**Product**
A 15 kV, 200 A loadbreak elbow: a right-angle plug that joins one underground cable to the bushing of a pad-mounted transformer or switch.

**Who needs it**
Utility line crews, who switch live circuits with an insulated pole from outside the cabinet.

**Ratings (IEEE 386)**
- 8.3 kV to earth, 14.4 kV between phases, 60 Hz
- 95 kV impulse; 34 kV AC for one minute; free of corona at 11 kV
- 200 A continuous and switched; 10 kA for ten cycles, and closing onto that fault

**Must fit**
- Loadbreak bushing, measured from the cable axis. Socket bores, squeeze included: 31.2 mm at the nose end (25.5 mm), 34.2 at 56, 40.4 at the shoulder (113.5). Locking groove at 31.8 mm. Shoulder cover bore 66.7 mm.
- The bushing's fingers and arc-quenching tube take a 12.7 mm rod: metal to 112 mm, non-metal to 163 mm.
- Screened cable, 17.6 to 20.8 mm over its insulation, with a 1/0 AWG stranded aluminium conductor. Crews' crimp dies suit 15.9 mm barrels.
- 14 AWG drain wire; pole hook up to 14 mm thick.

**Handling**
- Pulls off at 222 to 890 N. The pole's grip survives a 2,224 N pull and a 14 N m twist.
- At most 0.9 kg without cable.
- A burnt contact can be replaced without cutting the cable.

**Room in the cabinet**
- At most 180 mm out from the bushing's shoulder
- At most 210 mm from bushing axis to cable entrance
- At most 80 mm across the bushing axis

**Environment**
- Outdoor cabinets and vaults that flood; works under water
- Whole outside earthed and safe to touch when mated

**Volume and maker**
- 100,000 a year
- A cable-accessory maker with rubber and plastics moulding, machining, presswork, welding and assembly, and outside suppliers of castings, forgings, extrusions, formed wire, plating and cut stock.

---

**What the ratings ask of the body**

Three demands meet in one small body. It holds 95 kV between a live joint and an earthed skin, it passes 200 A through a right angle, and it takes a 2,224 N pull on its back. Corona at 11 kV is the strictest electrical demand on the shape, because any air pocket under voltage discharges. The air round the lug therefore has to sit inside a conductor at line voltage.

The cabinet allows 180 mm from the bushing's shoulder, which leaves 66.5 mm behind the cable axis. An opening in the back would let the fitter tighten the joint from behind. The plug that closes it, however, needs about 60 mm of greased interface starting 8 mm behind the axis, at the lug's back. That is already 68 mm before any grip for the pole. A closed back fits, with the joint tightened through the bushing socket.

**Three rubbers, one solid wall**

The body is EPDM throughout, so that its layers bond in the last cure. A conductive insert surrounds the lug and the bushing's nose, a conductive shield forms the outside, and insulating rubber fills the room between them. The thinnest insulation is 7.2 mm: the insert's back is 15.8 mm behind the cable axis and the shield's inner face 23 mm. That gives 95 / 7.2 = 13 kV/mm on average under impulse and 1.2 in service. The field crowds at the insert's ends, so these are rounded; the peak there is estimated at 25 kV/mm and needs testing.

A conductive paint would be a lighter shield, but hooks and cabinet edges scrape it. A moulded skin about 3.2 mm thick lasts, and it also lines the mould for the insulation.

The shield cannot run on over the bushing's shoulder with full insulation under it. The two round a 66.7 mm bore would measure 66.7 + 2 × (7.2 + 3.2) = 87.5 mm, over the 80 allowed. The shoulder is earthed, so the insulation thins there to a cuff 71.5 mm across, with a rounded inner lip of the shield buried in it. Left bare, the cuff would show 21.5 mm of unearthed rubber. The shield therefore runs on over it as a skin, which measures 71.5 + 2 × 3.2 = 77.9 mm. The price is a shorter air path from the probe's copper end to earth: about 32 mm, where a bare cuff would leave 56.

**Why the shield is in two pieces**

The cable leg is 45.6 mm wide inside near the bend and 16 mm at the entrance. A one-piece shield would have to stretch nearly three times to come off its core. Split at a seam 38.5 mm from the bushing axis, each half draws. The leg's spigot fits a seat 1 mm smaller in diameter over a 10 mm lap. Conductive cement on about 1,500 mm² seals the lap and earths the head shield.

**The cable leg**

Going down from the bushing axis, the lug's barrel ends at 73 mm and the insert at 99 mm. About 60 mm of insulating interface follows, then the grip on the cable's screen, to 184 mm. The shield opens from the bore as a stress cone at 14 degrees, starting on a 10 mm radius, so that the field spreads gradually where the cable's screen stops. The 16 mm bore stretches 10 to 30% over the cable's insulation, which squeezes out air and water.

A straight leg 52 mm across would be a simpler shape. It adds about 108 cm³, or 130 g, and takes the estimated 0.85 kg to 0.98, over the limit. The leg tapers to 29 mm instead.

**Turning the current through the corner**

A right-angled one-piece contact cannot pass up a 16 mm bore. A straight lug goes up the bore and a probe screws into it through the socket. The probe then traps the lug, and a burnt probe can be unscrewed with the power off.

The conductor is aluminium, and a copper barrel would corrode it. The barrel is aluminium 1350 and the lug's head copper, friction welded over the full 198 mm² of their 15.9 mm section. The barrel carries 200 / 119 = 1.7 A/mm². The probe is tinned hard copper; its narrowest free section, at the wrench hole, carries 200 / 82 = 2.4 A/mm². There, 10 kA for ten cycles adds about 12 K.

At 13 N m the 3/8-16 thread clamps the joint with about 13 / (0.2 × 0.0095) = 6.8 kN. A plain pilot squares the lug before the thread bites. The probe's cross hole takes a 1/8 inch wire wrench.

**Breaking the arc**

A white acetal follower continues the probe for 51 mm. As the elbow opens, the arc is squeezed between follower and arc tube, and both give off gas that cools it. The follower needs a core; a steel one would carry the probe's voltage 48 mm along the arc's path, behind only 3.2 mm of plastic, so the core is a glass-epoxy pin.

**Holding on and letting go**

A separate latch would need its own release on the pole. A rubber ring in the insert, 2 mm proud, snaps into the bushing's groove and lets go under a straight pull. The pull builds up before the ring releases, which gives the opening its speed. The insert is 80 Shore A for this ring.

**The pole's grip**

A rubber loop would stretch, so the eye is stainless strap, 10 by 2.5 mm. With the crown taken as a simply supported 16.5 mm beam, 890 N gives 890 × 16.5 / 4 / 10.42 = 352 MPa, against a yield of 515. Strap 2 mm thick would reach 551.

The feet hook behind a buried plate of 1,187 mm², which spreads the proof pull to 1.9 MPa on the rubber. The welds only keep the feet from opening.

**Making 100,000 a year**

- The shields, insert and insulation are injection moulded in rubber. The insert's walls are mostly 2 to 2.5 mm, so that its undercuts can be blown off their cores.
- The insulation is injected under vacuum, through a port in the leg's boss, to avoid voids. The sprue breaks off 4 mm down and would leave a 5 mm spot unearthed, so the port is filled flush with conductive rubber, cured under a hot punch.
- The eye is bent on a wire former, and the plate is stamped.
- The lug, probe and pin are turned from bar. The lug's flat and thread are cut in one clamping after welding, so they are square to each other.
- The follower is moulded over its pin.

The formed eye, the probe's plating, bar, strip, glass-epoxy rod, compounds, cement and inhibitor grease are bought in.

**Order of assembly**

1. Slide the plate into the eye, weld it, and mould the head shield over both.
2. Fold the insert in through the shield's stub and cement the leg shield on.
3. Inject and cure the insulation; fill the port; test for partial discharge.
4. Weld and machine the lug. Mould the follower on its pin and stake the pin in the probe.
5. On site, crimp the lug, push the housing over it and screw in the probe.

**Check against the brief**

The model still lacks two changes asked for below: the stronger locking ring and a stronger drive for the probe.

- Out from the shoulder: met, 162 mm of 180.
- Axis to cable entrance: met, 184 mm of 210.
- Across: met, 77.9 mm of 80, over the cuff's skin.
- Mass: to be weighed. The estimate is 0.85 kg of 0.9, of which the cuff's skin is 20 cm³, or about 0.02 kg.
- Bushing, cable and crimp-die sizes: met as drawn. The socket's bores are 31.2, 34.2, 40.4 and 66.7 mm at their places, and its ring is at 31.8. The 12.7 mm rod is copper to 112 and acetal to 163. The cable's bore is 16 mm and the barrel 15.9. The entrance is also 16 mm, so it stretches further over the cable's screen and needs grease and a hard push.
- Hook: met, 16 mm of opening for 14.
- Drain wire: met, a 2.5 mm hole for 1.6 mm wire.
- Continuous 200 A: temperature rise to be tested. The current density is low, 2.4 A/mm² at the wrench hole.
- 95 kV, 34 kV, corona, 10 kA for ten cycles, switching and fault closing: to be tested. The 32 mm air path to the cuff's skin makes switching the harder. If it flashes over, the skin must end further back, and the buyer be asked about the bare rubber.
- Under water: to be tested. It relies on the squeezed interfaces and the cemented lap.
- Whole outside earthed: to be tested. The shields, with the cuff's skin and the port's filling, are earthed through the drain wire and the cemented lap. Insulating rubber shows only at the cuff's end, as a ring (71.5 − 66.7) / 2 = 2.4 mm wide between the skin and the bushing's earthed shoulder.
- Pull-off of 222 to 890 N: missed, and the weakest point. The estimate is 255 N, and fresh grease may bring it below 222. Before release the locking ring must hold harder, with its new shape found by pull tests, freshly greased and dry, against both limits; it may then be harder to blow off its core.
- 2,224 N pull: to be tested. The strap's skin yields at crown and heels, and a small set is expected. But the crown's beam sum gives 880 MPa, past the 1.5 × 515 = 772 that yields its whole depth. Before release the whole eye must be worked out, and the strap thickened if need be; so must the tearing of the 3 mm of rubber behind the plate. 14 N m twist: to be tested.
- Replaceable contact: not met yet. The cable stays uncut, but access has only 0.4 mm to spare and is to be tested, and the wire is too thin for 13 N m: in torsion it would carry 16 × 13,000 / (π × 3.2³) = 2,020 MPa, more than spring steel bears. The wrench must change, say to a tube over the follower, and the probe's drive with it. The wrench's 9 mm hook and 3.2 mm wire take 12.2 of the 12.6 mm beside the probe.
- 100,000 a year: not shown. The cure times, and from them the number of moulds, are to be worked out.

Two things rest on the fitter. The lug has no key, so its flat must face the bushing when it is crimped. The insert laps the cable's insulation by only about 9 mm, so the stripping length matters.

design.py (build123d, millimetres) builds the pieces and their assembly, and ends with product, the parts list, where each made piece names the folder of its shop programs. Its other words: joins: how the copies of a body hold; order: each copy with the way it comes from, and how far; set: formed after fitting; in_place: wound, tied or threaded where it sits; yearly: how many are made in a year; spec: the ratings, loads, sizes and flows of such a product; tools: tool points with their payload; fills: oil, gas, sand, potting or vacuum in a vessel, not drawn.

FILE: design.py
"""15 kV, 200 A loadbreak elbow. The probe lies along X, the cable comes in along Y, and they cross at the origin."""
from functools import cache
from math import atan, cos, degrees, radians, sin, tan

from build123d import *


# Head shield
WALL = 3.2
RIM_R, LINE = 1, 0.3  # LINE: the height of a mould line
BACK_X, BACK_R = -29, 25.5
FRONT_X, FRONT_R = 102, 31.5
ROOT_X, ROOT_R = 104, 30
LIP_X, LIP_R, LIP_ROUND = 110, 27.4, 1.2  # the shield's inner lip, buried in the cuff
STUB_R, BLEND_R, CREASE_R = 24.5, 9, 1
EAR_X, EAR_T, EAR_IN, EAR_OUT = -37.5, 13, 14, 25
EAR_TIP, EAR_R, SADDLE, SADDLE_R = 4.5, 1.5, 1.2, 4
BACK_WALL, INNER_R, EVEN_WALL_X = 9, 4, 75
DISH, DISH_R, DISH_FLOOR_R, DISH_ROUND = 3, 9, 5, 10  # keeps the insulation's thickness behind the pit
DRAFT = tan(radians(0.6))

# Leg shield
SEAM_Y, SEAM_R = -38.5, 26
LAP, LAP_STEP, LAP_GRIP, RAMP = 10, 0.8, 0.5, 6  # the tapered, cemented lap that earths the head shield
CONE_Y, CONE_R = -111, 23
NECK_Y, NECK_R, NECK_BLEND = -145, 14.5, 12
END_Y, LEAD_IN = -184, 1
BORE_R = 8  # seals with 10 to 30% of stretch on cable insulation of 17.6 to 20.8
BOSS_Y, BOSS_X, BOSS_R = -62, -29.5, 14
STEP_X, STEP_R, STEP_BLEND = -26.5, 16, 2
PORT_R = 2.5  # the insulation is injected here
PORT_DEPTH = 4
TAB_X, TAB_Y, TAB_T, TAB_R = 29, -132.5, 8.5, 5
TAB_HOLE_AT, TAB_HOLE_D = (22, -126.5), 2.5  # for a 14 AWG drain wire

# Socket for a bushing to IEEE 386 figure 5 (200 A loadbreak, 8.3/14.4 kV)
CUFF_BORE = 66.7
MOUTH_X, MOUTH_R, MOUTH_ROUND = 113.5, 20.2, 3
TAPER_X, TAPER_R = 56, 17.1
FLOOR_X, NOSE_R = 25.5, 15.6
RING_X, RING_H, RING_W = 31.8, 2, 6  # locking ring

# Conductive insert and insulation
CUFF_X, CUFF_D, CUFF_SLOPE, CUFF_ROUND = 125.5, 71.5, 4.5, 5
SKIN_X, SKIN_SLOPE, SKIN_R = 98, 9, CUFF_D / 2 + WALL  # the head shield runs on over the cuff
INSERT_WALL, CUP_WALL, INSERT_ROUND = 2.5, 2, 2  # thin, so that ring and pit strip off their cores
CUP_X, CUP_R, THROAT_R = 49, 16, 6.5
BRIM_X, BRIM_L, BRIM_ROUND, INSERT_BLEND = 50, 6, 1.2, 12
SLEEVE_Y, SLEEVE_R, BEAD_L, BEAD_R = -102.5, BORE_R + INSERT_WALL, 14, 11.5  # it laps onto the cable's insulation, past the bevel
PIT_X, PIT_R, DOME_R = -13.8, 3.2, 6  # room for the probe's pilot behind the lug
GRIP = 0.2  # the pocket squeezes the lug's head and so takes its voltage
STRESS_CONE_Y, FLARE_L, FLARE_R = -159, 3, 10  # the cone leaves the bore on a radius

# Anchor plate, and the pulling eye on the middle line of its flat wire
PROOF_PULL = 2224  # newtons, the 500 lbf of IEEE 386
PLATE_X, PLATE_T, PLATE_D, PLATE_ROUND = -26, 2, 46, 3
KEY_D, KEY_PITCH = 7, (15, 25)  # holes that the rubber passes through
EYE_T, EYE_W = 2.5, 10
EYE_X, EYE_CROWN, EYE_SPLAY, EYE_R = -47.5, 16.5, 35, 5
FOOT_X, TOE_Y = PLATE_X + PLATE_T + EYE_T / 2, 9
HEEL_Y = EYE_CROWN / 2 + (FOOT_X - EYE_X) * tan(radians(EYE_SPLAY))
PLATE_Y = HEEL_Y - EYE_R * tan(radians(90 + EYE_SPLAY) / 2)

# Compression lug for a 1/0 AWG stranded conductor
LUG_D, LUG_TOP, LUG_CHAMFER = 5 / 8 * IN, 10, 2
PAD_X, PAD_Y, PAD_R = 5, -11, 3  # the flat under the probe's shoulder
WELD_Y, BARREL_L = -22, 51
BARREL_BORE, BARREL_DEPTH = 10, 45
EDGE, DRILL_POINT = 0.5, 140

# Probe, from its shoulder. It is screwed in on site, and its white tip then stands out of the cuff
PROBE_D, PROBE_L, PROBE_EDGE = 12.7, 107, 0.2  # IEEE 386 figure 5 contact
THREAD_D, PITCH = 3 / 8 * IN, IN / 16  # 3/8-16 UNC, tightened to 13 N m
THREAD_L, RELIEF_L, THREAD_LEAD = 12, 2, 1
PILOT_D, PILOT_L, PILOT_CONE, TIP_D = 7.5, 6.5, 3, 5.5  # it squares the lug before the thread bites
WRENCH_AT, WRENCH_D = 86, 3.5  # for the 9 long hook of a 1/8 inch wire wrench
PIN_D, PIN_L, PIN_IN = 6.35, 63, 15
PIN_BORE, PIN_BORE_DEPTH = 6.4, 16
PIN_GROOVES, PIN_GROOVE_W, PIN_GROOVE_DEPTH = (-8, 33, 42), 3, 0.4  # from the probe's end
STAKE_D, STAKE_DEPTH = 2, 1
FOLLOWER_L, FOLLOWER_NOSE, FOLLOWER_TIP_D = 51, 6, 10.5

TILT = atan((SKIN_R - BACK_R) / (SKIN_X + SKIN_SLOPE - BACK_X))
HEIGHT = BACK_R * cos(TILT) - BACK_X * sin(TILT)
ROLL = atan((CONE_R + LINE - HEIGHT) / CONE_Y)
POSE = Pos(0, 0, HEIGHT) * Rot(degrees(ROLL), -degrees(TILT), 0)


def outline(*corners):
    """A face in XY through corners (x, y), or (x, y, radius) where they are rounded."""
    with BuildSketch() as sketch:
        with BuildLine():
            Polyline([corner[:2] for corner in corners], close=True)
        make_face()
        for x, y, radius in (corner for corner in corners if len(corner) == 3):
            fillet(sketch.vertices().sort_by_distance((x, y, 0))[0], radius)
    return sketch.sketch


def both_sides(*half):
    """An outline that is symmetric about X."""
    return outline(*half, *[(x, -y, *radius) for x, y, *radius in reversed(half)])


def drill_tip(d):
    return d / 2 / tan(radians(DRILL_POINT / 2))


def head_r(x):
    return BACK_R + (FRONT_R - BACK_R) * (x - BACK_X) / (FRONT_X - BACK_X)


def corner_body(inset, back, front, blend):
    """The bushing leg's cone, blended into the stub of the cable leg, from back to front."""
    start = 2 * BACK_X
    with BuildPart() as body:
        revolve(outline((start, 0), (CUFF_X, 0), (CUFF_X, head_r(CUFF_X) - inset), (start, head_r(start) - inset)), Axis.X)
        revolve(outline((0, SEAM_Y), (SEAM_R - inset, SEAM_Y), (STUB_R - inset, 0), (0, 0)), Axis.Y)
        fillet(body.edges().filter_by(GeomType.BSPLINE), blend)
        split(bisect_by=Plane.YZ.offset(back))
        split(bisect_by=Plane.YZ.offset(front), keep=Keep.BOTTOM)
    return body.part


def rounded_pad(face, thickness):
    with BuildPart() as pad:
        extrude(face, thickness / 2, both=True)
        fillet(pad.faces().filter_by(Axis.Z).edges(), RIM_R)
    return pad.part


@cache
def lip():
    """The head shield's round inner lip, inside the cuff."""
    with BuildPart() as ring:
        revolve(outline((ROOT_X, LIP_R), (LIP_X, LIP_R, LIP_ROUND), (LIP_X, ROOT_R, LIP_ROUND), (ROOT_X, ROOT_R)), Axis.X)
    return ring.part


@cache
def head_form():
    """The outside of the head shield: bend, skin over the cuff, lip, the two ears on their saddle, and the mould line."""
    ear = [(FOOT_X, EAR_OUT), (EAR_X, EAR_OUT, EAR_R), (EAR_X, EAR_OUT - EAR_TIP, EAR_R), (BACK_X - SADDLE, EAR_IN, SADDLE_R)]
    with BuildPart() as form:
        add(corner_body(0, BACK_X, 0, CREASE_R))
        add(corner_body(0, 0, FRONT_X, BLEND_R))
        fillet(form.faces().sort_by(Axis.X)[0].edges(), 2 * RIM_R)
        revolve(outline((SKIN_X, 0), (CUFF_X, 0), (CUFF_X, SKIN_R, RIM_R), (SKIN_X + SKIN_SLOPE, SKIN_R, CUFF_ROUND),
                        (SKIN_X, ROOT_R)), Axis.X)
        add(cuff_form(), mode=Mode.SUBTRACT)
        add(lip())
        add(rounded_pad(both_sides(*ear), EAR_T))
        extrude(both_sides(*[(x, head_r(x) + LINE) for x in (FRONT_X - 2 * RIM_R, BACK_X + 3 * RIM_R)]), LINE, both=True)
    return form.part


@cache
def head_room():
    """The insulation's room in the head shield."""
    back = BACK_X + BACK_WALL
    with BuildPart() as room:
        add(corner_body(WALL, back, EVEN_WALL_X, INNER_R))
        fillet(room.faces().sort_by(Axis.X)[0].edges(), INNER_R)
        revolve(outline((EVEN_WALL_X, 0), (ROOT_X, 0), (ROOT_X, LIP_R), (EVEN_WALL_X, head_r(EVEN_WALL_X) - WALL)), Axis.X)
        revolve(outline((back - DISH, 0), (0, 0), (0, 2 * DISH_R), (back, 2 * DISH_R), (back, DISH_R, INNER_R),
                        (back - DISH, DISH_FLOOR_R, DISH_ROUND)), Axis.X)
    return room.part


def lap(tight=0):
    """The leg shield's spigot; or, so much smaller, its seat in the head shield."""
    with BuildPart() as cone:
        revolve(outline((0, SEAM_Y), (SEAM_R - LAP_STEP - tight, SEAM_Y),
                        (SEAM_R - WALL + LAP_STEP + DRAFT * LAP - tight, SEAM_Y + LAP), (0, SEAM_Y + LAP)), Axis.Y)
    return cone.part


@cache
def leg_form():
    """The outside of the leg shield: sleeve, cone, cable entrance, boss, spigot and grounding tab."""
    with BuildPart() as form:
        revolve(outline((0, END_Y), (NECK_R, END_Y, RIM_R), (NECK_R, NECK_Y, NECK_BLEND), (CONE_R + LINE, CONE_Y), (CONE_R, CONE_Y),
                        (SEAM_R, SEAM_Y), (0, SEAM_Y)), Axis.Y)
        add(boss(STEP_R, 2 * BOSS_X))
        fillet(form.edges().filter_by(GeomType.BSPLINE), STEP_BLEND)
        split(bisect_by=Plane.YZ.offset(STEP_X))
        add(boss(BOSS_R, BOSS_X))
        add(lap())
        add(rounded_pad(outline((NECK_R, TAB_Y - 3), (TAB_X, TAB_Y, TAB_R), (CONE_R - LINE, CONE_Y), (NECK_R, CONE_Y)), TAB_T))
        with Locations(TAB_HOLE_AT):
            Hole(TAB_HOLE_D / 2)
    return form.part


@cache
def leg_room():
    """The insulation's room in the leg shield, from the stress cone to a ramp onto the head's thick back."""
    r, top = SEAM_R - WALL, SEAM_Y + LAP
    with BuildPart() as room:
        revolve(outline((0, STRESS_CONE_Y - FLARE_L), (BORE_R, STRESS_CONE_Y - FLARE_L), (BORE_R, STRESS_CONE_Y, FLARE_R),
                        (CONE_R - WALL, CONE_Y, NECK_BLEND), (r, SEAM_Y), (r + DRAFT * LAP, top),
                        (r - INNER_R, top + RAMP), (0, top + RAMP)), Axis.Y)
    return room.part


@cache
def insert_form():
    """The outside of the insert: a sleeve round the lug and a cup round the bushing's nose.
    It is live, so each ends in a round nose that turns back under itself to meet the bore."""
    back, base, top = PIT_X - CUP_WALL, FLOOR_X - CUP_WALL, LUG_TOP + INSERT_WALL
    throat, brim = THROAT_R + INSERT_WALL, CUP_R + BRIM_ROUND
    with BuildPart() as form:
        revolve(outline((0, SLEEVE_Y + BEAD_R), (BEAD_R, SLEEVE_Y, INSERT_ROUND), (SLEEVE_R, SLEEVE_Y + BEAD_L, INSERT_BLEND),
                        (SLEEVE_R, top, 2 * INSERT_ROUND), (0, top)), Axis.Y)
        revolve(outline((back, 0), (BRIM_X - brim, 0), (BRIM_X, brim, BRIM_ROUND), (BRIM_X - BRIM_L, CUP_R + CUP_WALL, INSERT_BLEND),
                        (base, NOSE_R + CUP_WALL, 2 * INSERT_ROUND), (base, throat, INSERT_ROUND),
                        (-THROAT_R, throat, INSERT_BLEND), (back, PIT_R + RIM_R, DOME_R)), Axis.X)
    return form.part


@cache
def socket():
    """The room for probe and bushing: throat, nose, locking ring, taper and cuff."""
    with BuildPart() as room:
        with BuildSketch():
            add(outline((0, 0), (CUFF_X, 0), (CUFF_X, CUFF_BORE / 2 + LEAD_IN), (CUFF_X - 2 * LEAD_IN, CUFF_BORE / 2, MOUTH_ROUND),
                        (MOUTH_X, CUFF_BORE / 2, MOUTH_ROUND), (MOUTH_X, MOUTH_R, MOUTH_ROUND),
                        (TAPER_X, TAPER_R), (CUP_X, CUP_R), (RING_X + RING_W / 2, NOSE_R), (FLOOR_X, NOSE_R, INSERT_ROUND),
                        (FLOOR_X, THROAT_R, RIM_R), (0, THROAT_R)))
            bead = (RING_W**2 / 4 + RING_H**2) / (2 * RING_H)
            with Locations((RING_X, NOSE_R - RING_H + bead)):
                Circle(bead, mode=Mode.SUBTRACT)
        revolve(axis=Axis.X)
    return room.part


@cache
def cable_way():
    """The room for cable and lug, from the entrance to the pocket's end."""
    with BuildPart() as room:
        revolve(outline((0, END_Y), (BORE_R + LEAD_IN, END_Y), (BORE_R, END_Y + 2 * LEAD_IN), (BORE_R, WELD_Y),
                        (LUG_D / 2 - GRIP, PAD_Y), (LUG_D / 2 - GRIP, LUG_TOP, LUG_CHAMFER), (0, LUG_TOP)), Axis.Y)
    return room.part


def pit():
    """The room for the pilot in the pocket's back."""
    with BuildPart() as room:
        revolve(outline((PIT_X, 0), (-PIT_R, 0), (-PIT_R, THROAT_R), (PIT_X, PIT_R, RIM_R)), Axis.X)
    return room.part


def cuff_form():
    """The outside of the insulating cuff, under the head shield's skin."""
    with BuildPart() as form:
        revolve(outline((ROOT_X, 0), (CUFF_X, 0), (CUFF_X, CUFF_D / 2), (ROOT_X + CUFF_SLOPE, CUFF_D / 2, CUFF_ROUND),
                        (ROOT_X, FRONT_R, RIM_R)), Axis.X)
    return form.part


def boss(r, x):
    """A round on the boss's axis, out to x."""
    with BuildPart() as stud:
        with BuildSketch(Plane.YZ), Locations((BOSS_Y, 0)):
            Circle(r)
        extrude(amount=x)
    return stud.part


def make_pulling_eye():
    """A stainless strap for the hotstick. Its feet hook behind the anchor plate, and are welded to it."""
    with BuildPart() as eye:
        for side, mode in ((EYE_T / 2, Mode.ADD), (-EYE_T / 2, Mode.SUBTRACT)):
            with BuildSketch():
                add(both_sides((FOOT_X, HEEL_Y, EYE_R), (EYE_X, EYE_CROWN / 2, EYE_R)))
                offset(amount=side)
            extrude(amount=EYE_W / 2, both=True, mode=mode)
        with Locations((FOOT_X, 0)):
            Box(2 * EYE_T, 2 * TOE_Y, EYE_W, mode=Mode.SUBTRACT)
    return eye.part


def make_anchor_plate():
    """It closes the eye, and spreads its pull and twist over the whole back of the housing."""
    with BuildPart() as plate:
        with BuildSketch(Plane.YZ.offset(PLATE_X)) as blank:
            Circle(PLATE_D / 2)
            Rectangle(2 * PLATE_Y, 2 * PLATE_D, mode=Mode.INTERSECT)
            fillet(blank.vertices(), PLATE_ROUND)
            with GridLocations(*KEY_PITCH, 2, 2):
                Circle(KEY_D / 2, mode=Mode.SUBTRACT)
        extrude(amount=PLATE_T)
    return plate.part


def make_head_shield():
    """The earthed skin of the bend, moulded over the anchor plate. Its stub stretches over the leg shield's spigot."""
    with BuildPart() as shield:
        add(head_form())
        for hollow in (head_room(), leg_room(), lap(LAP_GRIP), make_pulling_eye(), make_anchor_plate()):
            add(hollow, mode=Mode.SUBTRACT)
    return shield.part


def make_leg_shield():
    """The earthed skin of the cable leg. Its entrance grips the cable's own screen."""
    with BuildPart() as shield:
        add(leg_form())
        for hollow in (leg_room(), cable_way(), boss(PORT_R, BOSS_X)):
            add(hollow, mode=Mode.SUBTRACT)
    return shield.part


def make_conductive_insert():
    """The cage at line voltage round the lug and the bushing's nose."""
    with BuildPart() as insert:
        add(insert_form())
        for hollow in (socket(), cable_way(), pit()):
            add(hollow, mode=Mode.SUBTRACT)
    return insert.part


def make_insulation():
    """It fills the room between shields and insert, and forms the cuff; its sprue breaks off down in the port."""
    with BuildPart() as insulation:
        for room in (cuff_form(), head_room(), leg_room(), boss(PORT_R, BOSS_X + PORT_DEPTH)):
            add(room)
        for hollow in (lip(), insert_form(), socket(), cable_way()):
            add(hollow, mode=Mode.SUBTRACT)
    return insulation.part


def make_port_filling():
    """It closes the port over the broken sprue, flush with the boss, and so earths the spot."""
    with BuildPart() as filling:
        with BuildSketch(Plane.YZ.offset(BOSS_X)), Locations((BOSS_Y, 0)):
            Circle(PORT_R)
        extrude(amount=PORT_DEPTH)
    return filling.part


def make_lug_head():
    """Its back stays round, so that the whole of the probe's thread bears."""
    with BuildPart() as head:
        with BuildSketch(Plane.XZ.offset(-LUG_TOP)):
            Circle(LUG_D / 2)
        extrude(amount=LUG_TOP - WELD_Y)
        chamfer(head.faces().sort_by(Axis.Y)[-1].edges(), LUG_CHAMFER)
        with BuildSketch():
            add(outline((PAD_X, PAD_Y, PAD_R), (LUG_D, PAD_Y), (LUG_D, LUG_TOP), (PAD_X, LUG_TOP)))
        extrude(amount=LUG_D, both=True, mode=Mode.SUBTRACT)
        with Locations(Plane.YZ.offset(PAD_X)):
            Hole(THREAD_D / 2)
    return head.part


def make_lug_barrel():
    """As it is before it is crimped. The origin is on the weld face."""
    r, bore, floor = LUG_D / 2, BARREL_BORE / 2, BARREL_DEPTH - BARREL_L
    with BuildPart() as barrel:
        revolve(outline((0, 0), (0, floor + drill_tip(BARREL_BORE)), (bore, floor), (bore, -BARREL_L), (r, -BARREL_L), (r, 0)), Axis.Y)
        chamfer(barrel.faces().sort_by(Axis.Y)[0].edges(), EDGE)
    return barrel.part


def make_probe(staked=True):
    """Two stakes drive copper into the pin's first groove. They line up with the wrench hole, and leave the contacts' track smooth."""
    tip, floor = -THREAD_L - PILOT_L, PROBE_L - PIN_BORE_DEPTH
    sides = [Rot(angle, 0, 0) * Pos(0, 0, PROBE_D / 2) for angle in (0, 180)]
    with BuildPart() as probe:
        with BuildSketch():
            add(outline((tip, 0), (floor - drill_tip(PIN_BORE), 0), (floor, PIN_BORE / 2), (PROBE_L, PIN_BORE / 2),
                        (PROBE_L, PROBE_D / 2 - PROBE_EDGE), (PROBE_L - PROBE_EDGE, PROBE_D / 2), (0, PROBE_D / 2), (0, THREAD_D / 2),
                        (THREAD_LEAD - THREAD_L, THREAD_D / 2), (-THREAD_L, PILOT_D / 2), (tip + PILOT_CONE, PILOT_D / 2), (tip, TIP_D / 2)))
            with Locations((-RELIEF_L / 2, THREAD_D / 2)):
                Circle(RELIEF_L / 2, mode=Mode.SUBTRACT)
        revolve(axis=Axis.X)
        with Locations(sides), Locations((WRENCH_AT, 0)):
            CounterSinkHole(WRENCH_D / 2, WRENCH_D / 2 + EDGE, PROBE_D / 2, 90)
        if staked:
            with Locations(sides), Locations((PROBE_L + PIN_GROOVES[0], 0)):
                Hole(STAKE_D / 2, STAKE_DEPTH)
                with Locations((0, 0, (PIN_D - PROBE_D) / 2)):
                    Cylinder(PIN_GROOVE_W / 2, 2 * PIN_GROOVE_DEPTH)
    return probe.part


def make_follower_pin():
    """The origin is at the probe's end."""
    with BuildPart() as pin:
        with BuildSketch():
            with Locations((-PIN_IN, 0)):
                Rectangle(PIN_L, PIN_D / 2, align=Align.MIN)
            with Locations([(x, PIN_D / 2) for x in PIN_GROOVES]):
                Rectangle(PIN_GROOVE_W, 2 * PIN_GROOVE_DEPTH, mode=Mode.SUBTRACT)
        revolve(axis=Axis.X)
    return pin.part


def make_arc_follower():
    """Its skin gives off the gas that puts the arc out. The origin is at the probe's end."""
    with BuildPart() as follower:
        revolve(outline((0, 0), (FOLLOWER_L, 0), (FOLLOWER_L, FOLLOWER_TIP_D / 2, 2 * RIM_R),
                        (FOLLOWER_L - FOLLOWER_NOSE, PROBE_D / 2), (0, PROBE_D / 2, PROBE_EDGE)), Axis.X)
        add(make_follower_pin(), mode=Mode.SUBTRACT)
    return follower.part


if __name__ == "__main__":
    shoulder = POSE * Pos(PAD_X, 0, 0)
    assembly = Compound(children=[
        POSE * make_head_shield(),  # Head shield-1
        POSE * make_leg_shield(),  # Leg shield-1
        POSE * make_pulling_eye(),  # Pulling eye-1
        POSE * make_anchor_plate(),  # Anchor plate-1
        POSE * make_insulation(),  # Insulation-1
        POSE * make_port_filling(),  # Port filling-1
        POSE * make_conductive_insert(),  # Conductive insert-1
        POSE * make_lug_head(),  # Lug head-1
        POSE * Pos(0, WELD_Y, 0) * make_lug_barrel(),  # Lug barrel-1
        shoulder * make_probe(),  # Probe-1
        shoulder * Pos(PROBE_L, 0, 0) * make_follower_pin(),  # Follower pin-1
        shoulder * Pos(PROBE_L, 0, 0) * make_arc_follower(),  # Arc follower-1
    ])


def at(x, y, z):
    return list((POSE * Pos(x, y, z)).position)


def way(x, y, z):
    return list(Vector(at(x, y, z)) - POSE.position)


SHIELD = {"material": "rubber EPDM", "grade": "conductive, carbon filled, 100 ohm cm at most, 70 Shore A", "finish": "#353934 rubber"}
STRAP = {"material": "stainless spring steel 301", "finish": "stainless steel"}

product = {
    "name": "15 kV 200 A loadbreak elbow connector",
    "yearly": 100000,
    "pieces": {
        "Head shield": {"folder": "head_shield", **SHIELD},
        "Leg shield": {"folder": "leg_shield", **SHIELD},
        "Conductive insert": {"folder": "conductive_insert", "material": "rubber EPDM", "finish": "black rubber",
                              "grade": "conductive, carbon filled, 100 ohm cm at most, 80 Shore A"},  # hard, for the locking ring
        "Insulation": {"folder": "insulation", "material": "rubber EPDM", "finish": "#33362f rubber",
                       "grade": "insulating, clay filled, 1e15 ohm cm at least, 60 Shore A"},
        "Port filling": {"folder": "port_filling", **SHIELD},
        "Pulling eye": {"folder": "pulling_eye", **STRAP, "grade": "quarter hard, yield 515 MPa"},  # ductile enough for its bends
        "Anchor plate": {"folder": "anchor_plate", **STRAP, "grade": "three-quarter hard, yield 930 MPa"},
        "Lug head": {"folder": "lug_head", "material": "copper ETP", "grade": "hard drawn", "finish": "copper",
                     "threads": [{"male": False, "d": THREAD_D, "pitch": PITCH, "from": [PAD_X, 0, 0], "to": [-LUG_D / 2, 0, 0]}]},
        "Lug barrel": {"folder": "lug_barrel", "material": "aluminium 1350", "grade": "annealed", "finish": "aluminium"},
        "Probe": {"folder": "probe", "material": "copper ETP", "grade": "hard drawn", "finish": "tin", "set": True,
                  "threads": [{"male": True, "d": THREAD_D, "pitch": PITCH, "from": [-RELIEF_L, 0, 0], "to": [-THREAD_L, 0, 0]}]},
        "Follower pin": {"folder": "follower_pin", "material": "pultruded GRP", "grade": "glass-epoxy, ground", "finish": "#b9c48f plastic"},
        "Arc follower": {"folder": "arc_follower", "material": "acetal (POM)", "grade": "copolymer, melamine filled", "finish": "white plastic"},
    },
    "fills": [{"in": "Lug barrel-1", "of": "oxide inhibitor grease", "litres": 0.001}],
    "joins": [
        ["Pulling eye-1", "Anchor plate-1", "weld"],  # a spot weld in each foot
        ["Head shield-1", "Pulling eye-1", "overmould"],
        ["Head shield-1", "Anchor plate-1", "overmould"],
        ["Leg shield-1", "Head shield-1", "glue"],  # conductive EPDM cement, which seals the lap and vulcanises with the insulation
        ["Insulation-1", "Head shield-1", "overmould"],
        ["Insulation-1", "Leg shield-1", "overmould"],
        ["Insulation-1", "Conductive insert-1", "overmould"],
        ["Port filling-1", "Leg shield-1", "overmould"],
        ["Port filling-1", "Insulation-1", "overmould"],
        ["Lug barrel-1", "Lug head-1", "weld"],  # a rotary friction weld, with no melting
        ["Arc follower-1", "Follower pin-1", "overmould"],
        ["Probe-1", "Follower pin-1", "stake"],
    ],
    "order": [
        {"put": ["Pulling eye-1"]},
        {"put": ["Anchor plate-1"], "from": way(0, 0, 1), "travel": 35},
        {"put": ["Head shield-1"], "from": way(1, 0, 0), "travel": 30},  # moulded in place through the eye
        {"put": ["Conductive insert-1"], "from": way(0, -1, 0), "travel": 70},  # its cup is folded through the stub
        {"put": ["Leg shield-1"], "from": way(0, -1, 0), "travel": 70},
        {"put": ["Insulation-1"], "in_place": "poured"},  # injected and cured hot
        {"put": ["Port filling-1"], "in_place": "poured"},  # cured under a hot punch
        {"group": "lug", "steps": [{"put": ["Lug head-1"]}, {"put": ["Lug barrel-1"], "from": way(0, -1, 0), "travel": 10}]},
        {"put": ["@lug"], "from": way(0, -1, 0), "travel": 200},  # on site, crimped on the cable, which pushes it home
        {"group": "probe", "steps": [{"put": ["Follower pin-1"]},
                                     {"put": ["Arc follower-1"], "from": way(1, 0, 0), "travel": 55},  # moulded in place
                                     {"put": ["Probe-1"], "from": way(-1, 0, 0), "travel": 20}]},
        {"put": ["@probe"], "from": way(1, 0, 0), "travel": 140},  # screwed home by a wrench in its cross hole
    ],
    "spec": {
        "volts": 8300,  # to earth; 14400 between phases
        "amps": 200, "hz": 60, "ka": 10, "bil_kv": 95, "watts_lost": 2, "grams": 850,
        "ip": 68,  # submersible once it is on its bushing and cable
        "mates": [["Insulation-1", "IEEE 386 figure 5 loadbreak interface", at(MOUTH_X, 0, 0), way(1, 0, 0)],
                  ["Leg shield-1", "15 kV shielded cable, 17.6 to 20.8 over its insulation", at(0, END_Y, 0), way(0, -1, 0)],
                  ["Lug barrel-1", "1/0 AWG stranded conductor", at(0, WELD_Y - BARREL_L, 0), way(0, -1, 0)]],
        "swap": {"pull": way(-1, 0, 0), "grip": "Pulling eye-1", "release": "pull over the locking ring", "live": True, "tools": True},
        "loads": [{"on": "Pulling eye-1", "newtons": PROOF_PULL, "way": way(-1, 0, 0), "at": at(EYE_X, 0, 0)}],
    },
}
